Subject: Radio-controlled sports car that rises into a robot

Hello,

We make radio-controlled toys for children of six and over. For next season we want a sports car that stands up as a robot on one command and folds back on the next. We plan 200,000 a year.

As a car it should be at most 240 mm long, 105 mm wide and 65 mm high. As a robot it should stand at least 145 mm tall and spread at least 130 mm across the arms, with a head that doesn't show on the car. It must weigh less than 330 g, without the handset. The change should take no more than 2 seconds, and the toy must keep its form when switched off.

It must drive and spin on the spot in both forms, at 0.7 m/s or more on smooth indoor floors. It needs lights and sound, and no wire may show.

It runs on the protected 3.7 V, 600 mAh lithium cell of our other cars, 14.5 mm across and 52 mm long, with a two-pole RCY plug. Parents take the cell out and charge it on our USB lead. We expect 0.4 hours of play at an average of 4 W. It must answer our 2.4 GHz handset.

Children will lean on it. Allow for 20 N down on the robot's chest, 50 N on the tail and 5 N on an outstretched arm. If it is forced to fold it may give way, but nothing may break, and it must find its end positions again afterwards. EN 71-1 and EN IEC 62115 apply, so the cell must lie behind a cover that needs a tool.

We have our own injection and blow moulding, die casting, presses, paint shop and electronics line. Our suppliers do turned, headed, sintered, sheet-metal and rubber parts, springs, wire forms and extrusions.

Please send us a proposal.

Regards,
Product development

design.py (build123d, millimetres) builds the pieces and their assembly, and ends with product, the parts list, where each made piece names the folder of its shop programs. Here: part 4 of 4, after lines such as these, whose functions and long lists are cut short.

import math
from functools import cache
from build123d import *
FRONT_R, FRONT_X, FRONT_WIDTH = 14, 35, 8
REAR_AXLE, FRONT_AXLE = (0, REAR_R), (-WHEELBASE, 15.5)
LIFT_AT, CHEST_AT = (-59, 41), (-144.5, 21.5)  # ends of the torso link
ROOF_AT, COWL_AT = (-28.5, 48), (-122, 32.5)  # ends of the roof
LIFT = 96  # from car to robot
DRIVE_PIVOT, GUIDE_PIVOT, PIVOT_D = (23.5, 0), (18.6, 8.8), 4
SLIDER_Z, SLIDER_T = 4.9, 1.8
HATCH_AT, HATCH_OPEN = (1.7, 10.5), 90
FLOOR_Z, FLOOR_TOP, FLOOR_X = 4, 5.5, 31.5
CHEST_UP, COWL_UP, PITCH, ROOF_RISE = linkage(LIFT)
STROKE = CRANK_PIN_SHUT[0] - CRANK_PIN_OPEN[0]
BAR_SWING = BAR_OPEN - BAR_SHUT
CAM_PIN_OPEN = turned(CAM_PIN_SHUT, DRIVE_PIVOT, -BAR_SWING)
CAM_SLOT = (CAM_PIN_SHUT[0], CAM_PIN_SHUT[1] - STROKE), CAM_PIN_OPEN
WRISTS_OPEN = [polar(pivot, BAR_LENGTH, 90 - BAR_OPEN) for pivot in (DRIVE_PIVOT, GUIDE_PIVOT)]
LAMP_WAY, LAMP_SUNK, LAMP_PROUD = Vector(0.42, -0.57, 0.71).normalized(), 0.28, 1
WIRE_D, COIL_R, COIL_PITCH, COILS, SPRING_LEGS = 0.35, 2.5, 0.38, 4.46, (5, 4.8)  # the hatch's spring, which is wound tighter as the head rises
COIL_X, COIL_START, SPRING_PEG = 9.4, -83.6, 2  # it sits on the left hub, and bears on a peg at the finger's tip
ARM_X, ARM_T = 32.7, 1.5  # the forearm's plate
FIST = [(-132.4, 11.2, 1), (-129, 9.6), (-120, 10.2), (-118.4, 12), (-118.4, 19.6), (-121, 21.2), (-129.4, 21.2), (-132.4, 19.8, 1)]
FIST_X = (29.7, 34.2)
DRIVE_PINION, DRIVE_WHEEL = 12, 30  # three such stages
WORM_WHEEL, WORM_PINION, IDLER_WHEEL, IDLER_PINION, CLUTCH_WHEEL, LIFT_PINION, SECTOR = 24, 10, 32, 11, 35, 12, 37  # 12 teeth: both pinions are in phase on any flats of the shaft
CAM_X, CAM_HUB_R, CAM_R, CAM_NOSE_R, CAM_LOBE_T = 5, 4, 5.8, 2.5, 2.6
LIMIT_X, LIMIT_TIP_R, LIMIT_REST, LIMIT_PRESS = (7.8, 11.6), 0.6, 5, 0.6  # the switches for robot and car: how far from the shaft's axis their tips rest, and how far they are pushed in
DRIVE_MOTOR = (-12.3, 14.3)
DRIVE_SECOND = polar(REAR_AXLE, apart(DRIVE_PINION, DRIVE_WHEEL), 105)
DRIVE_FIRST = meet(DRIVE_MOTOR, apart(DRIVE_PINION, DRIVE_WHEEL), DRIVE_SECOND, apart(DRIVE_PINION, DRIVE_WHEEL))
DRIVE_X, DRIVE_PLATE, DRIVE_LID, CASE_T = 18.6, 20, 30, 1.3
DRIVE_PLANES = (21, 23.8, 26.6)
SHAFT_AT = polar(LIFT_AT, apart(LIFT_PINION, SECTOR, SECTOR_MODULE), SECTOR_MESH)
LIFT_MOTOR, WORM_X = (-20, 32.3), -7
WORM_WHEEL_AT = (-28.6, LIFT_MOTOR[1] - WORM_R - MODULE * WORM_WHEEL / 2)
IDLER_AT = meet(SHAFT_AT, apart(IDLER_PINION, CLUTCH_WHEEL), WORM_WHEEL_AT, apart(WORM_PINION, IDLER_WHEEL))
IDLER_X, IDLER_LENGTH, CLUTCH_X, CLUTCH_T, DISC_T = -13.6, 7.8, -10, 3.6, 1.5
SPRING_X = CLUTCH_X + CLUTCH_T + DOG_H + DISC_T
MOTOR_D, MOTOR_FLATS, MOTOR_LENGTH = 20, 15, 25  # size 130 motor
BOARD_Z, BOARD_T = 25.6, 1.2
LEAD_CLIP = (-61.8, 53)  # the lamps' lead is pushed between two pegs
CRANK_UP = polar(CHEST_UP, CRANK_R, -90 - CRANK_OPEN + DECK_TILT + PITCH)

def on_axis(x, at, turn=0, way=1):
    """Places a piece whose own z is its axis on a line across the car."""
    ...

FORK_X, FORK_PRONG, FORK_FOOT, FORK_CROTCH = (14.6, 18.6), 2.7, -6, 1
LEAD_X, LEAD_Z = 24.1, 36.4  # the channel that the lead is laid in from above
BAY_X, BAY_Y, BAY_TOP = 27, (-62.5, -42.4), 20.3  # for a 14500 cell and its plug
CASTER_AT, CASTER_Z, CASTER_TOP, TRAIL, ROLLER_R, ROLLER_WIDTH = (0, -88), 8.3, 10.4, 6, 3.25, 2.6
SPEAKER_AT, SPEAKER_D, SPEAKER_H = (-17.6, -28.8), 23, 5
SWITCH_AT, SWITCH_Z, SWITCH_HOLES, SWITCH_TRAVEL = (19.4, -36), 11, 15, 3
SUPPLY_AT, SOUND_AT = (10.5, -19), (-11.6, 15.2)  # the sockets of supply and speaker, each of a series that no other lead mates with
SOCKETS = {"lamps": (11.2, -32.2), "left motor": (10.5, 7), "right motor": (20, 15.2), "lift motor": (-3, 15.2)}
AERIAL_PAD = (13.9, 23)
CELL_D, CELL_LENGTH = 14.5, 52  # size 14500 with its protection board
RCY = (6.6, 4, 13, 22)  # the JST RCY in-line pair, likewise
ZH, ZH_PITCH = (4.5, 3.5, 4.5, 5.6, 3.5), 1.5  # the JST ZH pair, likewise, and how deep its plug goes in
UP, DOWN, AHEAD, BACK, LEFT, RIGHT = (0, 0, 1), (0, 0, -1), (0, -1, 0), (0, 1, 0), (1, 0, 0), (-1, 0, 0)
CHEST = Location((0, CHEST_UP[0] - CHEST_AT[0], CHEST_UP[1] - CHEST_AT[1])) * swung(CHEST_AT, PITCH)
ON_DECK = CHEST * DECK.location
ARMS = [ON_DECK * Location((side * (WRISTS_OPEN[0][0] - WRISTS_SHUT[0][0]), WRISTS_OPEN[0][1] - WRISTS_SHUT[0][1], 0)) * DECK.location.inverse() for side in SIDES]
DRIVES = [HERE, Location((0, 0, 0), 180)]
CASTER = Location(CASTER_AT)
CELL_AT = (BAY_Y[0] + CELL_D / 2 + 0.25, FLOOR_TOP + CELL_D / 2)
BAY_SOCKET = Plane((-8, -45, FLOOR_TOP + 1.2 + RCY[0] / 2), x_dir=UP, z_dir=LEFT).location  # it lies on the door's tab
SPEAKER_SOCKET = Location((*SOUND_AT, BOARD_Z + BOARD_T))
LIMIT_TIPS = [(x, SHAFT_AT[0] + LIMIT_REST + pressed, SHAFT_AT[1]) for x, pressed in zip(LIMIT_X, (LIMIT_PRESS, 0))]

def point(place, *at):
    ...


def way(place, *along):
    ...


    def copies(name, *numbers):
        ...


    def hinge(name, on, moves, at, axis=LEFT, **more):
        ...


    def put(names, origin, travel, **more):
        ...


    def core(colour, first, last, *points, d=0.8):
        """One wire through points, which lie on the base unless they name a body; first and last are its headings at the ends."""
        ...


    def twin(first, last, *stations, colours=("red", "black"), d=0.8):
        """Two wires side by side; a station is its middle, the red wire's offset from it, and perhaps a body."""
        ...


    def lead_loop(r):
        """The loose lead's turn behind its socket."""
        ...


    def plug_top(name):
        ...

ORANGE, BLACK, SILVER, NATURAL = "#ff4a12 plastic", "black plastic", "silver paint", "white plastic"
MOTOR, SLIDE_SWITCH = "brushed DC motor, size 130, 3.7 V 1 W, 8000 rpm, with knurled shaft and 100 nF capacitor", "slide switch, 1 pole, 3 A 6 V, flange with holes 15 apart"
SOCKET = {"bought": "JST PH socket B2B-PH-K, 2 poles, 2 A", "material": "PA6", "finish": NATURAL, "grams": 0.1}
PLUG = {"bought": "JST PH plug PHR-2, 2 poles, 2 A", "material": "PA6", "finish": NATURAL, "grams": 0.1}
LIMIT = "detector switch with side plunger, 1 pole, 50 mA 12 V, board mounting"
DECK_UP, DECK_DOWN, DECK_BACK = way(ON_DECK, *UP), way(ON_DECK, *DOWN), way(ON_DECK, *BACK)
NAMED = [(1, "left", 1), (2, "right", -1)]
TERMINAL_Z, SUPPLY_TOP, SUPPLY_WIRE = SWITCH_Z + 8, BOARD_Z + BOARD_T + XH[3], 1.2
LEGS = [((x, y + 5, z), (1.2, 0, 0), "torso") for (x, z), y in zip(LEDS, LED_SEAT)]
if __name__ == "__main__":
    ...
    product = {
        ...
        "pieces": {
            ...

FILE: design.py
            "Speaker plug": {**PLUG, "bought": "JST ZH plug ZHR-2, 2 poles, 1 A", "grams": 0.05},
            "Cell socket": {**SOCKET, "bought": "JST RCY in-line socket, 2 poles, 3 A, on a lead", "finish": "red plastic", "grams": 0.35},
            "Cell plug": {**PLUG, "bought": "JST RCY in-line plug, 2 poles, 3 A", "finish": "red plastic", "grams": 0.3},
            "Limit switch": {"bought": LIMIT, "material": "PA6", "finish": BLACK, "grams": 0.2},
            "Limit plunger": {"bought": LIMIT, "material": "acetal (POM)", "finish": NATURAL, "grams": 0.01},
            "Switch": {"bought": SLIDE_SWITCH, "material": "steel", "finish": "zinc steel", "grams": 1.2},
            "Switch knob": {"bought": SLIDE_SWITCH, "material": "PA6", "finish": BLACK, "grams": 0.1},
            "Speaker": {"bought": "speaker 23 mm, 8 ohm 1 W", "material": "steel", "finish": "zinc steel", "grams": 3.5},
            "LED": {"bought": "LED 3", "finish": "red plastic"},
            "Tail LED": {"bought": "red LED 3 mm in right-angle holder, board mounting", "material": "PA6", "finish": "red plastic", "grams": 0.2},
        },
        "bodies": {
            "base": ["Chassis-1"],
            "torso": ["Left link-1", "Right link-1", "Torso-1", "Emblem-1", *copies("LED", 1, 2), *copies("Torso screw", 1, 2, 3, 4)],
            "roof": ["Roof-1", *copies("Roof pin", 1, 2)],
            "chest": ["Chest frame-1", "Hood-1", "Left lamp-1", "Right lamp-1", "Splitter-1", "Hatch pin-1", "Cowl pin-1", "Hatch spring-1", *[c for name in ("Frame screw", "Nose screw") for c in copies(name, 1, 2)]],
            "slider": ["Slider-1"],
            "head": ["Hatch-1", "Head-1", "Neck screw-1"],
            **{body: members for k, name, side in NAMED for body, members in {
                f"{name} drive bar": [f"{name.title()} drive bar-1", f"Shoulder screw-{k}"],
                f"{name} guide bar": [f"Guide bar-{k}"],
                f"{name} arm": [f"{name.title()} forearm-1", f"{name.title()} door-1", *copies("Door screw", 2 * k - 1, 2 * k)],
                f"{name} front wheel": [f"Front wheel-{k}", f"Front wheel face-{k}", f"Front axle-{k}"],
                f"{name} rear wheel": [f"Rear wheel-{k}", f"Tyre-{k}", f"Rear wheel face-{k}", f"Half axle-{k}", f"Axle gear-{k}"],
                f"{name} second gear": [f"Second gear-{k}"],
                f"{name} first gear": [f"First gear-{k}"],
                f"{name} rotor": [f"Drive motor shaft-{k}", f"Motor pinion-{k}"]}.items()},
            "lift shaft": ["Lift shaft-1", "Clutch gear-1", "Clutch disc-1", "Clutch spring-1", "Limit cam-1", "Clutch ring-1", *copies("Lift pinion", 1, 2)],
            "idler": ["Idler gear-1"],
            "worm wheel": ["Worm wheel-1"],
            "lift rotor": ["Lift motor shaft-1", "Worm-1"],
            "caster": ["Caster fork-1", "Caster pin-1", "Caster screw-1"],
            "roller": ["Caster roller-1"],
            "knob": ["Switch knob-1"],
            "robot plunger": ["Limit plunger-1"],
            "car plunger": ["Limit plunger-2"],
        },
        "joins": [
            *[join for k, name, side in NAMED for join in (
                [f"Motor pinion-{k}", f"Drive motor shaft-{k}", "press"], [f"Axle gear-{k}", f"Half axle-{k}", "press"], [f"Rear wheel-{k}", f"Half axle-{k}", "press"],
                [f"Tyre-{k}", f"Rear wheel-{k}", "press"], [f"Rear wheel face-{k}", f"Rear wheel-{k}", "glue"], [f"Front wheel face-{k}", f"Front wheel-{k}", "glue"],
                [f"Front axle-{k}", f"Front wheel-{k}", "press"], [f"Lift pinion-{k}", "Lift shaft-1", "press"], [f"Knee pin-{k}", "Leg cover-1", "press"], [f"Roof pin-{k}", "Roof-1", "press"],
                [f"LED-{k}", "Emblem-1", "glue"], [f"{name.title()} lamp-1", "Hood-1", "glue"], [f"Limit switch-{k}", "Board-1", "solder"])],
            ["Worm-1", "Lift motor shaft-1", "press"], ["Hatch pin-1", "Chest frame-1", "press"], ["Cowl pin-1", "Chest frame-1", "press"],
            ["Caster pin-1", "Caster fork-1", "press"], ["Battery insert-1", "Chassis-1", "press"], ["Supply socket-1", "Board-1", "solder"], ["Supply plug-1", "Supply socket-1", "press"],
            ["Emblem-1", "Torso-1", "glue"], ["Wing-1", "Rear body-1", "glue"], ["Speaker-1", "Chassis-1", "glue"], ["Cell plug-1", "Cell socket-1", "press"],
            ["Tail LED-1", "Board-1", "solder"], ["Speaker socket-1", "Board-1", "solder"], ["Speaker plug-1", "Speaker socket-1", "press"],
            *[join for k in range(1, len(SOCKETS) + 1) for join in ([f"Socket-{k}", "Board-1", "solder"], [f"Plug-{k}", f"Socket-{k}", "press"])],
        ],
        "joints": [
            hinge("lift", "base", "torso", (0, *LIFT_AT), range=[0, LIFT]),
            hinge("chest", "torso", "chest", (0, *CHEST_UP), range=[-LIFT - PITCH, 0]),
            hinge("roof", "base", "roof", (0, *ROOF_AT), range=[0, ROOF_RISE]),
            {"name": "slider", "type": "slide", "on": "chest", "moves": "slider", "at": point(ON_DECK, 0, 0, SLIDER_Z), "axis": DECK_BACK, "range": [0, STROKE]},
            hinge("head", "chest", "head", point(ON_DECK, 0, *HATCH_AT), range=[0, HATCH_OPEN]),
            *[joint for k, name, side in NAMED for joint in (
                hinge(f"{name} shoulder", "chest", f"{name} drive bar", point(ON_DECK, side * DRIVE_PIVOT[0], DRIVE_PIVOT[1], 2), way(ON_DECK, 0, 0, side), range=[0, BAR_SWING]),
                hinge(f"{name} guide", "chest", f"{name} guide bar", point(ON_DECK, side * GUIDE_PIVOT[0], GUIDE_PIVOT[1], 2), way(ON_DECK, 0, 0, side), range=[0, BAR_SWING]),
                hinge(f"{name} elbow", f"{name} drive bar", f"{name} arm", point(ON_DECK, side * WRISTS_OPEN[0][0], WRISTS_OPEN[0][1], 2), way(ON_DECK, 0, 0, -side), range=[0, BAR_SWING]),
                hinge(f"{name} front wheel", f"{name} arm", f"{name} front wheel", point(ARMS[k - 1], side * FRONT_X, *FRONT_AXLE)),
                hinge(f"{name} rear wheel", "base", f"{name} rear wheel", point(DRIVES[k - 1], DRIVE_LID, *REAR_AXLE)),
                hinge(f"{name} second gear", "base", f"{name} second gear", point(DRIVES[k - 1], DRIVE_PLANES[1], *DRIVE_SECOND)),
                hinge(f"{name} first gear", "base", f"{name} first gear", point(DRIVES[k - 1], DRIVE_PLANES[0], *DRIVE_FIRST)),
                hinge(f"{name} rotor", "base", f"{name} rotor", point(DRIVES[k - 1], DRIVE_X, *DRIVE_MOTOR)))],
            hinge("lift shaft", "base", "lift shaft", (0, *SHAFT_AT)),
            hinge("idler", "base", "idler", (CLUTCH_X, *IDLER_AT)),
            hinge("worm wheel", "base", "worm wheel", (WORM_X, *WORM_WHEEL_AT)),
            hinge("lift rotor", "base", "lift rotor", (WORM_X, *LIFT_MOTOR), AHEAD),
            hinge("caster", "base", "caster", (*CASTER_AT, CASTER_Z), UP),
            hinge("roller", "caster", "roller", point(CASTER, 0, TRAIL, ROLLER_R)),
            {"name": "switch", "type": "slide", "on": "base", "moves": "knob", "at": [*SWITCH_AT, SWITCH_Z], "axis": list(RIGHT), "range": [0, SWITCH_TRAVEL]},
            {"name": "robot limit", "type": "slide", "on": "base", "moves": "robot plunger", "at": list(LIMIT_TIPS[0]), "axis": list(AHEAD), "range": [0, LIMIT_PRESS]},
            {"name": "car limit", "type": "slide", "on": "base", "moves": "car plunger", "at": list(LIMIT_TIPS[1]), "axis": list(AHEAD), "range": [-LIMIT_PRESS, 0]},
        ],
        "stops": [{"joint": "lift", "at": 0, "between": ["Left link-1", "Leg cover-1"]}, {"joint": "lift", "at": LIFT, "between": ["Torso-1", "Leg cover-1"]},
                  {"joint": "chest", "at": -LIFT - PITCH, "between": ["Chest frame-1", "Left link-1"]}, {"joint": "left shoulder", "at": 0, "between": ["Left drive bar-1", "Chest frame-1"]}],
        "loops": [
            {"between": ["roof", "chest"], "at": [0, *COWL_UP], "axis": list(LEFT)},
            {"type": "slot", "between": ["slider", "torso"], "at": [sum(FORK_X) / 2, *CRANK_UP], "axis": list(LEFT), "along": DECK_UP},
            *[loop for k, name, side in NAMED for loop in (
                {"type": "slot", "between": ["slider", f"{name} drive bar"], "at": point(ON_DECK, side * CAM_PIN_OPEN[0], CAM_PIN_OPEN[1], SLIDER_Z + SLIDER_T / 2), "axis": DECK_UP,
                 "along": way(ON_DECK, *Vector(side * (CAM_SLOT[0][0] - CAM_SLOT[1][0]), CAM_SLOT[0][1] - CAM_SLOT[1][1]).normalized())},
                {"between": [f"{name} guide bar", f"{name} arm"], "at": point(ON_DECK, side * WRISTS_OPEN[1][0], WRISTS_OPEN[1][1], 2), "axis": DECK_UP})],
        ],
        "couples": [
            {"follows": "lift shaft", "drive": "lift", "ratio": -SECTOR / LIFT_PINION, "between": ["Lift pinion-1", "Left link-1"]},
            {"follows": "idler", "drive": "lift shaft", "ratio": -CLUTCH_WHEEL / IDLER_PINION, "between": ["Idler gear-1", "Clutch gear-1"]},
            {"follows": "worm wheel", "drive": "idler", "ratio": -IDLER_WHEEL / WORM_PINION, "between": ["Worm wheel-1", "Idler gear-1"]},
            {"follows": "lift rotor", "drive": "worm wheel", "ratio": -WORM_WHEEL, "between": ["Worm-1", "Worm wheel-1"]},
            *[{"follows": f"{name} {fast}", "drive": f"{name} {slow}", "ratio": -DRIVE_WHEEL / DRIVE_PINION, "between": [f"{pinion}-{k}", f"{wheel_}-{k}"]} for k, name, side in NAMED for fast, slow, pinion, wheel_ in (
                ("second gear", "rear wheel", "Second gear", "Axle gear"), ("first gear", "second gear", "First gear", "Second gear"), ("rotor", "first gear", "Motor pinion", "First gear"))],
        ],
        "followers": [{"joint": "head", "between": ["Hatch-1", "Slider-1"], "toward": 1},
                      *[{"joint": f"{form} limit", "between": [f"Limit plunger-{k}", "Limit cam-1"], "toward": 1} for k, form in ((1, "robot"), (2, "car"))]],
        "springs": [{"copy": "Hatch spring-1", "from": ["head", point(ON_DECK * on_axis(COIL_X, HATCH_AT, COIL_START), COIL_R, -SPRING_LEGS[0], -0.12)],
                     "to": ["chest", point(ON_DECK * on_axis(COIL_X, HATCH_AT, COIL_START + 360 * COILS), COIL_R, SPRING_LEGS[1], COILS * COIL_PITCH + 0.12)]},
                    {"copy": "Clutch spring-1", "from": ["lift shaft", [SPRING_X, *SHAFT_AT]], "to": ["lift shaft", [CAM_X, *SHAFT_AT]]}],
        "rolls": {"along": list(AHEAD), "wheels": [["left rear wheel", "Tyre-1"], ["right rear wheel", "Tyre-2"], ["roller", "Caster roller-1"]]},
        # A motor gives 1 mN m at 8000 rpm and 2.5 at a stall. Wheels: 15.6:1, 80% efficient.
        # Lift: 753:1 with a worm, 25% efficient, 0.47 N m at a stall. The clutch runs dry (friction 0.2 on its dogs at a radius of 4.75 and on its jaws at 5):
        # it holds 0.25 N m at the knee and jumps at 0.3, also when a child folds the robot or pushes an arm back.
        "drives": [
            {"joint": "lift", "by": ["Lift motor-1", "Lift motor shaft-1"], "rated": 0.18, "peak": 0.3, "speed": 60},
            *[{"joint": f"{name} rear wheel", "by": [f"Drive motor-{k}", f"Drive motor shaft-{k}"], "rated": 0.012, "peak": 0.03, "speed": 3000} for k, name, side in NAMED],
        ],
        "tools": [{"on": f"{name.title()} forearm-1", "at": point(ARMS[k - 1], side * FIST_X[0], FIST[0][0], FRONT_AXLE[1]), "payload_kg": 0} for k, name, side in NAMED],  # the fists hold nothing
        # VBAT, 3.7 V, 2.5 A with both wheels stalled and the speaker on (2.8 on a full cell; the wheels rest while the lift runs, and brake before they reverse):
        # cell with protection > in-line plug on a loose lead in the bay > slide switch in the red wire (the only stop) > J1 > resettable fuse F1 against shorts. All of these bear 3 A.
        # The cell is unplugged and charged by the USB lead that is sold with the car.
        # +3V0, 30 mA: regulator U6 on VBAT, for the radio U1 and the controller U2.
        # Left and right drive motor and lift motor, 0.46 A rated and 1 A peak each: bridges U3, U4 and U5 (1.8 A) > J2, J3 and J4.
        # Each bridge has a shunt (R3 to R5) that U2 reads: it turns off a motor that draws over 0.7 A for a second.
        # Limit switches SW1 (robot) and SW2 (car), on the board, stop the lift; the worm then holds it. There are no brakes or encoders.
        # Speaker, 0.45 A peak: Q1 > J5 (JST ZH, 1 A). Two LEDs in parallel, 12 mA: U2 > R1 > socket D2, up the left thigh. Aerial: a quarter wave of wire on the radio's pad.
        # Tail LED D3, on the board, 6 mA: U2 > R6. It is lit on the car, in place of the other two.
        "cables": [
            *twin((-0.7, 0.7, 0), RIGHT, ((24.6, CELL_AT[0] + CELL_D / 2 - 0.1, 11.4), (0, 0, 0.65)), ((19.6, -45.2, 10.5), (0, 0, 0.65)), (point(BAY_SOCKET, 0, 0, RCY[3]), (0, 0, 0.65)), d=SUPPLY_WIRE),
            # the loose lead is 40 long in the bay, so that both halves of the plug come out between the fingers
            core("red", RIGHT, BACK, *lead_loop(3.6), (8, -45.8, 17.85), (15.6, -45.9, 17.85), (18.4, -45, 17.85), (SWITCH_AT[0], -42.6, 17.85), (SWITCH_AT[0], SWITCH_AT[1] - 0.8, 17.85), d=SUPPLY_WIRE),
            core("black", RIGHT, DOWN, *lead_loop(4.9), (8, -45.8, 19.15), (15.6, -45.9, 19.15), (18.4, -45, 19.15), (SWITCH_AT[0], -42.6, 19.2), (19.4, -37.4, 21.6),
                 (18.8, -31, 28), (18.4, -25.4, 35), (17.6, -23.4, 39), (15.4, -21.4, 40.6), (12.9, -19.7, 39.6), (SUPPLY_AT[0] + 1.25, SUPPLY_AT[1], SUPPLY_TOP), d=SUPPLY_WIRE),
            core("red", UP, DOWN, (SWITCH_AT[0] + 3, SWITCH_AT[1], TERMINAL_Z), (21.2, -33.4, 25), (17, -28.8, 29.4), (11.6, -27.8, 34), (9.6, -26, 39.2), (9.25, -23, 40.6), (9.25, -20.2, 39.5),
                 (SUPPLY_AT[0] - 1.25, SUPPLY_AT[1], SUPPLY_TOP), d=SUPPLY_WIRE),
            *twin(RIGHT, DOWN, ((DRIVE_X - MOTOR_LENGTH, DRIVE_MOTOR[0], 20.4), (0, 2.5, 0)), ((-10.6, -8.4, 20.2), (0.6, 1.2, 0)), ((-8.8, -2.4, 19.6), (0.4, -0.2, -0.5)), ((-2, 0.4, 19.4), (0, 0, -0.55)), ((12, 1, 19.8), (0, 0.3, -0.5)),
                  ((16.8, 2.2, 25), (0, 0.55, 0)), ((17.6, 2.2, 35), (0, 0.55, 0)), ((14.2, 5.4, 38.8), (-0.3, 0.5, 0.4)), plug_top("left motor")),
            *twin(LEFT, DOWN, ((MOTOR_LENGTH - DRIVE_X, -DRIVE_MOTOR[0], 20.4), (0, -2.5, 0)), ((13, 10.6, 21.4), (0, -0.8, 0)), ((17.2, 9, 25.6), (0, -0.55, 0)), ((17, 8.2, 35.8), (0, -0.55, 0)), ((18.8, 12.4, 38.2), (-0.6, 0, 0)), plug_top("right motor")),
            *twin(BACK, DOWN, ((WORM_X, LIFT_MOTOR[0] + MOTOR_LENGTH, 26.2), (-2, 0, 0)), ((-4.6, 9.4, 27.6), (-1, 0, 0)), ((0.4, 8.2, 36), (-0.55, 0, 0)), ((-1.2, 12.6, 38.4), (-0.6, 0, 0)), plug_top("lift motor")),
            *twin(UP, DOWN, ((-21, -27, FLOOR_TOP + SPEAKER_H), (-1.5, 0, 0)), ((-21, -24, 24), (-0.55, 0, 0)), ((-21, -15, 36.6), (-0.55, 0, 0)), ((-19.6, -2, 39.4), (-0.55, 0, 0)), ((-16.6, 10.2, 39.4), (-0.5, 0.2, 0)), ((-13.2, 14, 38.2), (-0.6, 0.4, 0)), (point(SPEAKER_SOCKET, 0, 0, ZH[3]), (-ZH_PITCH / 2, 0, 0))),
            # The lamps' lead comes with the torso and is laid in from above. Between the bulkhead's notch and the clip it is 37 long; the folded knee takes up 33.
            *twin(UP, AHEAD, plug_top("lamps"), ((11.4, -33.6, 40.6), (-0.4, -0.3, 0)), ((14, -36.2, 45), (-0.1, -0.45, 0)), ((18.4, -37, 46.1), (0, -0.45, 0)), ((22.6, -37.6, 43.8), (-0.3, -0.3, 0)),
                  *[((LEAD_X, y, z), (-0.42, 0, 0)) for y, z in ((-40.7, 40.9), (-45.4, 37.6), (-50.2, LEAD_Z), (-53.4, 39), (-53.2, 43))],
                  *[(at, (-0.42, 0, 0), "torso") for at in ((23.9, -53.6, 47), (23.4, -56.6, 48.4), (22, -60.4, 48.8), (20.8, -61.8, 51.4), (20.3, LEAD_CLIP[0], 54.6), (19, -61, 60))],
                  ((13, -61.8, 69), (0, 0, -0.5), "torso"), ((5, -64, 73.6), (0.3, 0.3, -0.5), "torso"), LEGS[1], colours=("grey", "black")),
            *twin(BACK, AHEAD, LEGS[1], ((0, -67.2, 78), (1.2, 0, 0), "torso"), ((0, -70.8, 90), (1.2, 0, 0), "torso"), LEGS[0], colours=("grey", "black")),
            core("white", UP, RIGHT, (*AERIAL_PAD, BOARD_Z + BOARD_T), (10, 24, 30.8), (0, 23, 30.4), (-9, 25, 29), (-15, 28, BOARD_Z + BOARD_T + 0.4)),
        ],
        "order": [
            *[{"group": f"{name} motor", "steps": [{"put": [f"Drive motor-{k}", f"Drive motor shaft-{k}"]}, put(f"Motor pinion-{k}", (side, 0, 0), 12)]} for k, name, side in NAMED],
            *[{"group": f"{name} axle", "steps": [{"put": [f"Half axle-{k}"]}, put(f"Axle gear-{k}", (-side, 0, 0), 14)]} for k, name, side in NAMED],
            *[{"group": f"{name} drive", "steps": [
                {"put": [f"Drive case-{k}"]}, put(f"@{name} motor", (-side, 0, 0), 30), put(copies("Drive pin", 2 * k - 1, 2 * k), (side, 0, 0), 16),
                put(f"First gear-{k}", (side, 0, 0), 16), put(f"Second gear-{k}", (side, 0, 0), 16), put(f"@{name} axle", (side, 0, 0), 16),
                put(f"Drive lid-{k}", (side, 0, 0), 18), put(copies("Drive lid screw", 2 * k - 1, 2 * k), (side, 0, 0), 20)]} for k, name, side in NAMED],
            {"group": "lift motor", "steps": [{"put": ["Lift motor-1", "Lift motor shaft-1"]}, put("Worm-1", AHEAD, 12)]},
            {"group": "clutch", "steps": [{"put": ["Lift shaft-1"]}, put("Clutch gear-1", LEFT, 32), put("Clutch disc-1", LEFT, 30), put("Clutch spring-1", LEFT, 24),
                                         put("Limit cam-1", LEFT, 22), put("Clutch ring-1", BACK, 8)]},
            {"group": "lift", "steps": [
                {"put": ["Lift case-1"]}, put(copies("Lift pin", 1, 2), LEFT, 20), put("Idler gear-1", LEFT, 20), put("Worm wheel-1", LEFT, 20), put("@lift motor", LEFT, 24), put("@clutch", LEFT, 30),
                put("Lift lid-1", LEFT, 30), put(copies("Lift lid screw", 1, 2, 3), LEFT, 32), put("Lift pinion-1", LEFT, 10), put("Lift pinion-2", RIGHT, 10)]},
            {"group": "caster", "steps": [{"put": ["Caster fork-1"]}, put("Caster roller-1", UP, 10), put("Caster pin-1", LEFT, 10)]},
            {"group": "board", "steps": [{"put": ["Board-1"]}, put([*copies("Socket", *range(1, len(SOCKETS) + 1)), "Supply socket-1", "Speaker socket-1"], UP, 10),
                                        *[put([f"Limit switch-{k}", f"Limit plunger-{k}"], UP, 10) for k in (1, 2)], put("Tail LED-1", DOWN, 10)]},
            {"group": "torso", "steps": [{"put": ["Torso-1"]}, put("Emblem-1", BACK, 24), put(copies("LED", 1, 2), BACK, 20)]},
            {"group": "roof", "steps": [{"put": ["Roof-1"]}, put("Roof pin-1", LEFT, 20), put("Roof pin-2", RIGHT, 20)]},
            {"group": "tail", "steps": [{"put": ["Rear body-1"]}, put("Engine grille-1", UP, 24), put("Wing-1", UP, 24), put(copies("Wing screw", 1, 2), DOWN, 40),
                                       {"put": ["@roof"], "path": [[0, 0, -2.2], [0, -14, 0], [0, 0, 30]]}]},
            {"group": "head", "steps": [{"put": ["Hatch-1"]}, put("Hatch spring-1", LEFT, 8), put("Head-1", way(ON_DECK, *AHEAD), 14), put("Neck screw-1", way(ON_DECK, *AHEAD), 20)]},
            {"group": "hood", "steps": [{"put": ["Hood-1"]}, *[put(f"{name.title()} lamp-1", way(CHEST, side * LAMP_WAY.X, LAMP_WAY.Y, LAMP_WAY.Z), 14) for k, name, side in NAMED]]},
            *[{"group": f"{name} front wheel", "steps": [{"put": [f"Front wheel-{k}"]}, put(f"Front wheel face-{k}", (side, 0, 0), 8)]} for k, name, side in NAMED],
            *[{"group": f"{name} fist", "steps": [{"put": [f"{name.title()} forearm-1"]}, put(f"Front axle-{k}", (-side, 0, 0), 14), put(f"@{name} front wheel", (side, 0, 0), 10)]} for k, name, side in NAMED],
            *[{"group": f"{name} rear wheel", "steps": [{"put": [f"Rear wheel-{k}"]}, put(f"Tyre-{k}", (side, 0, 0), 12), put(f"Rear wheel face-{k}", (side, 0, 0), 8)]} for k, name, side in NAMED],
            {"group": "chest", "steps": [
                {"put": ["Chest frame-1"]}, put(["Left drive bar-1", "Right drive bar-1", *copies("Guide bar", 1, 2)], DECK_UP, 18), put(copies("Shoulder screw", 1, 2), DECK_DOWN, 10),
                {"put": ["Slider-1"], "path": [way(ON_DECK, 0, 0, 1.95), way(ON_DECK, 0, 8.6, 0), way(ON_DECK, 0, 0, 24)]},
                put("@head", DECK_UP, 20), put("Hatch pin-1", LEFT, 44),
                put("@hood", DECK_UP, 50), put(copies("Frame screw", 1, 2), DECK_DOWN, 12), put("Splitter-1", DECK_DOWN, 18), put(copies("Nose screw", 1, 2), DECK_DOWN, 18),
                *[{"put": [f"{name.title()} link-1"], "path": [[-side * 7, 0, 0], [0, 6, -30]]} for k, name, side in NAMED],
                {"put": ["@torso"], "path": [[0, -9, 0], [0, -30, -14]]}, put(copies("Torso screw", 1, 2, 3, 4), BACK, 24)]},
            {"put": ["Chassis-1"]}, put("Battery insert-1", DOWN, 12),
            put("@caster", DOWN, 14), put("Caster screw-1", UP, 24),
            put(["Switch-1", "Switch knob-1"], UP, 30), put(copies("Switch screw", 1, 2), UP, 28), put("Speaker-1", UP, 26),
            put("@left drive", UP, 26), put("@right drive", UP, 26), put(copies("Drive foot screw", 1, 2, 3, 4), UP, 30),
            put("Cell socket-1", DOWN, 14),
            put("@lift", UP, 26), put("Lift foot screw-2", UP, 32),
            put("@board", UP, 22), put([*copies("Board screw", 1, 2), "Lift foot screw-1"], UP, 24), put([*copies("Plug", *range(2, len(SOCKETS) + 1)), "Supply plug-1", "Speaker plug-1"], UP, 18),
            put("Leg cover-1", UP, 42), put(copies("Shin screw", 1, 2), DOWN, 18), put(copies("Plinth screw", 1, 2), UP, 32),
            put("Bumper-1", UP, 30), put("@tail", UP, 50), put(copies("Body screw", 1, 2, 3, 4), DOWN, 34),
            put("@left rear wheel", LEFT, 14), put("@right rear wheel", RIGHT, 14),
            put("@chest", (0, -0.8, 0.6), 40), put("Knee pin-1", LEFT, 22), put("Knee pin-2", RIGHT, 22), put("Cowl pin-1", LEFT, 60),
            {"put": ["Plug-1"], "path": [[0, 0, 9], [-3, -3, 0], [0, 0, 18]]},
            *[step for k, name, side in NAMED for step in (
                put(f"@{name} fist", DECK_DOWN, 24), put(f"{name.title()} door-1", (side, 0, 0), 20), put(copies("Door screw", 2 * k - 1, 2 * k), (-side, 0, 0), 10))],
            {"put": ["Cell plug-1"], "path": [[5, 0, 0], [0, 0, -12]]}, put("Cell-1", DOWN, 20), put("Retaining washer-1", DOWN, 10),
            {"put": ["Battery door-1"], "turn": {"at": [0, BAY_Y[1] + 0.7, FLOOR_TOP], "axis": list(LEFT), "angle": 12}, "path": [[0, -2.6, -0.55], [0, 0, -10]]}, put("Battery screw-1", DOWN, 10),
        ],
        "show": [
            {"move": {"lift": LIFT}, "seconds": 1.6}, {"move": {"roll": 160}, "seconds": 1.2},
            {"move": {"lift": 0}, "seconds": 1.6}, {"light": True, "seconds": 0.6}, {"move": {"roll": 0}, "seconds": 1.2},
        ],
        "spec": {
            "grams": 295, "volts": 3.7, "watts": 4, "run_hours": 0.4,
            # a child presses on the chest, on the tail and on one arm
            "loads": [{"on": "Hood-1", "newtons": 20, "way": list(DOWN), "at": point(ON_DECK, 18, -6, 15)}, {"on": "Rear body-1", "newtons": 50, "way": list(DOWN), "at": [30, 2, 41.6]},
                      {"on": "Left forearm-1", "newtons": 5, "way": list(DOWN), "at": point(ARMS[0], ARM_X, -96, 20)}],
        },
    }
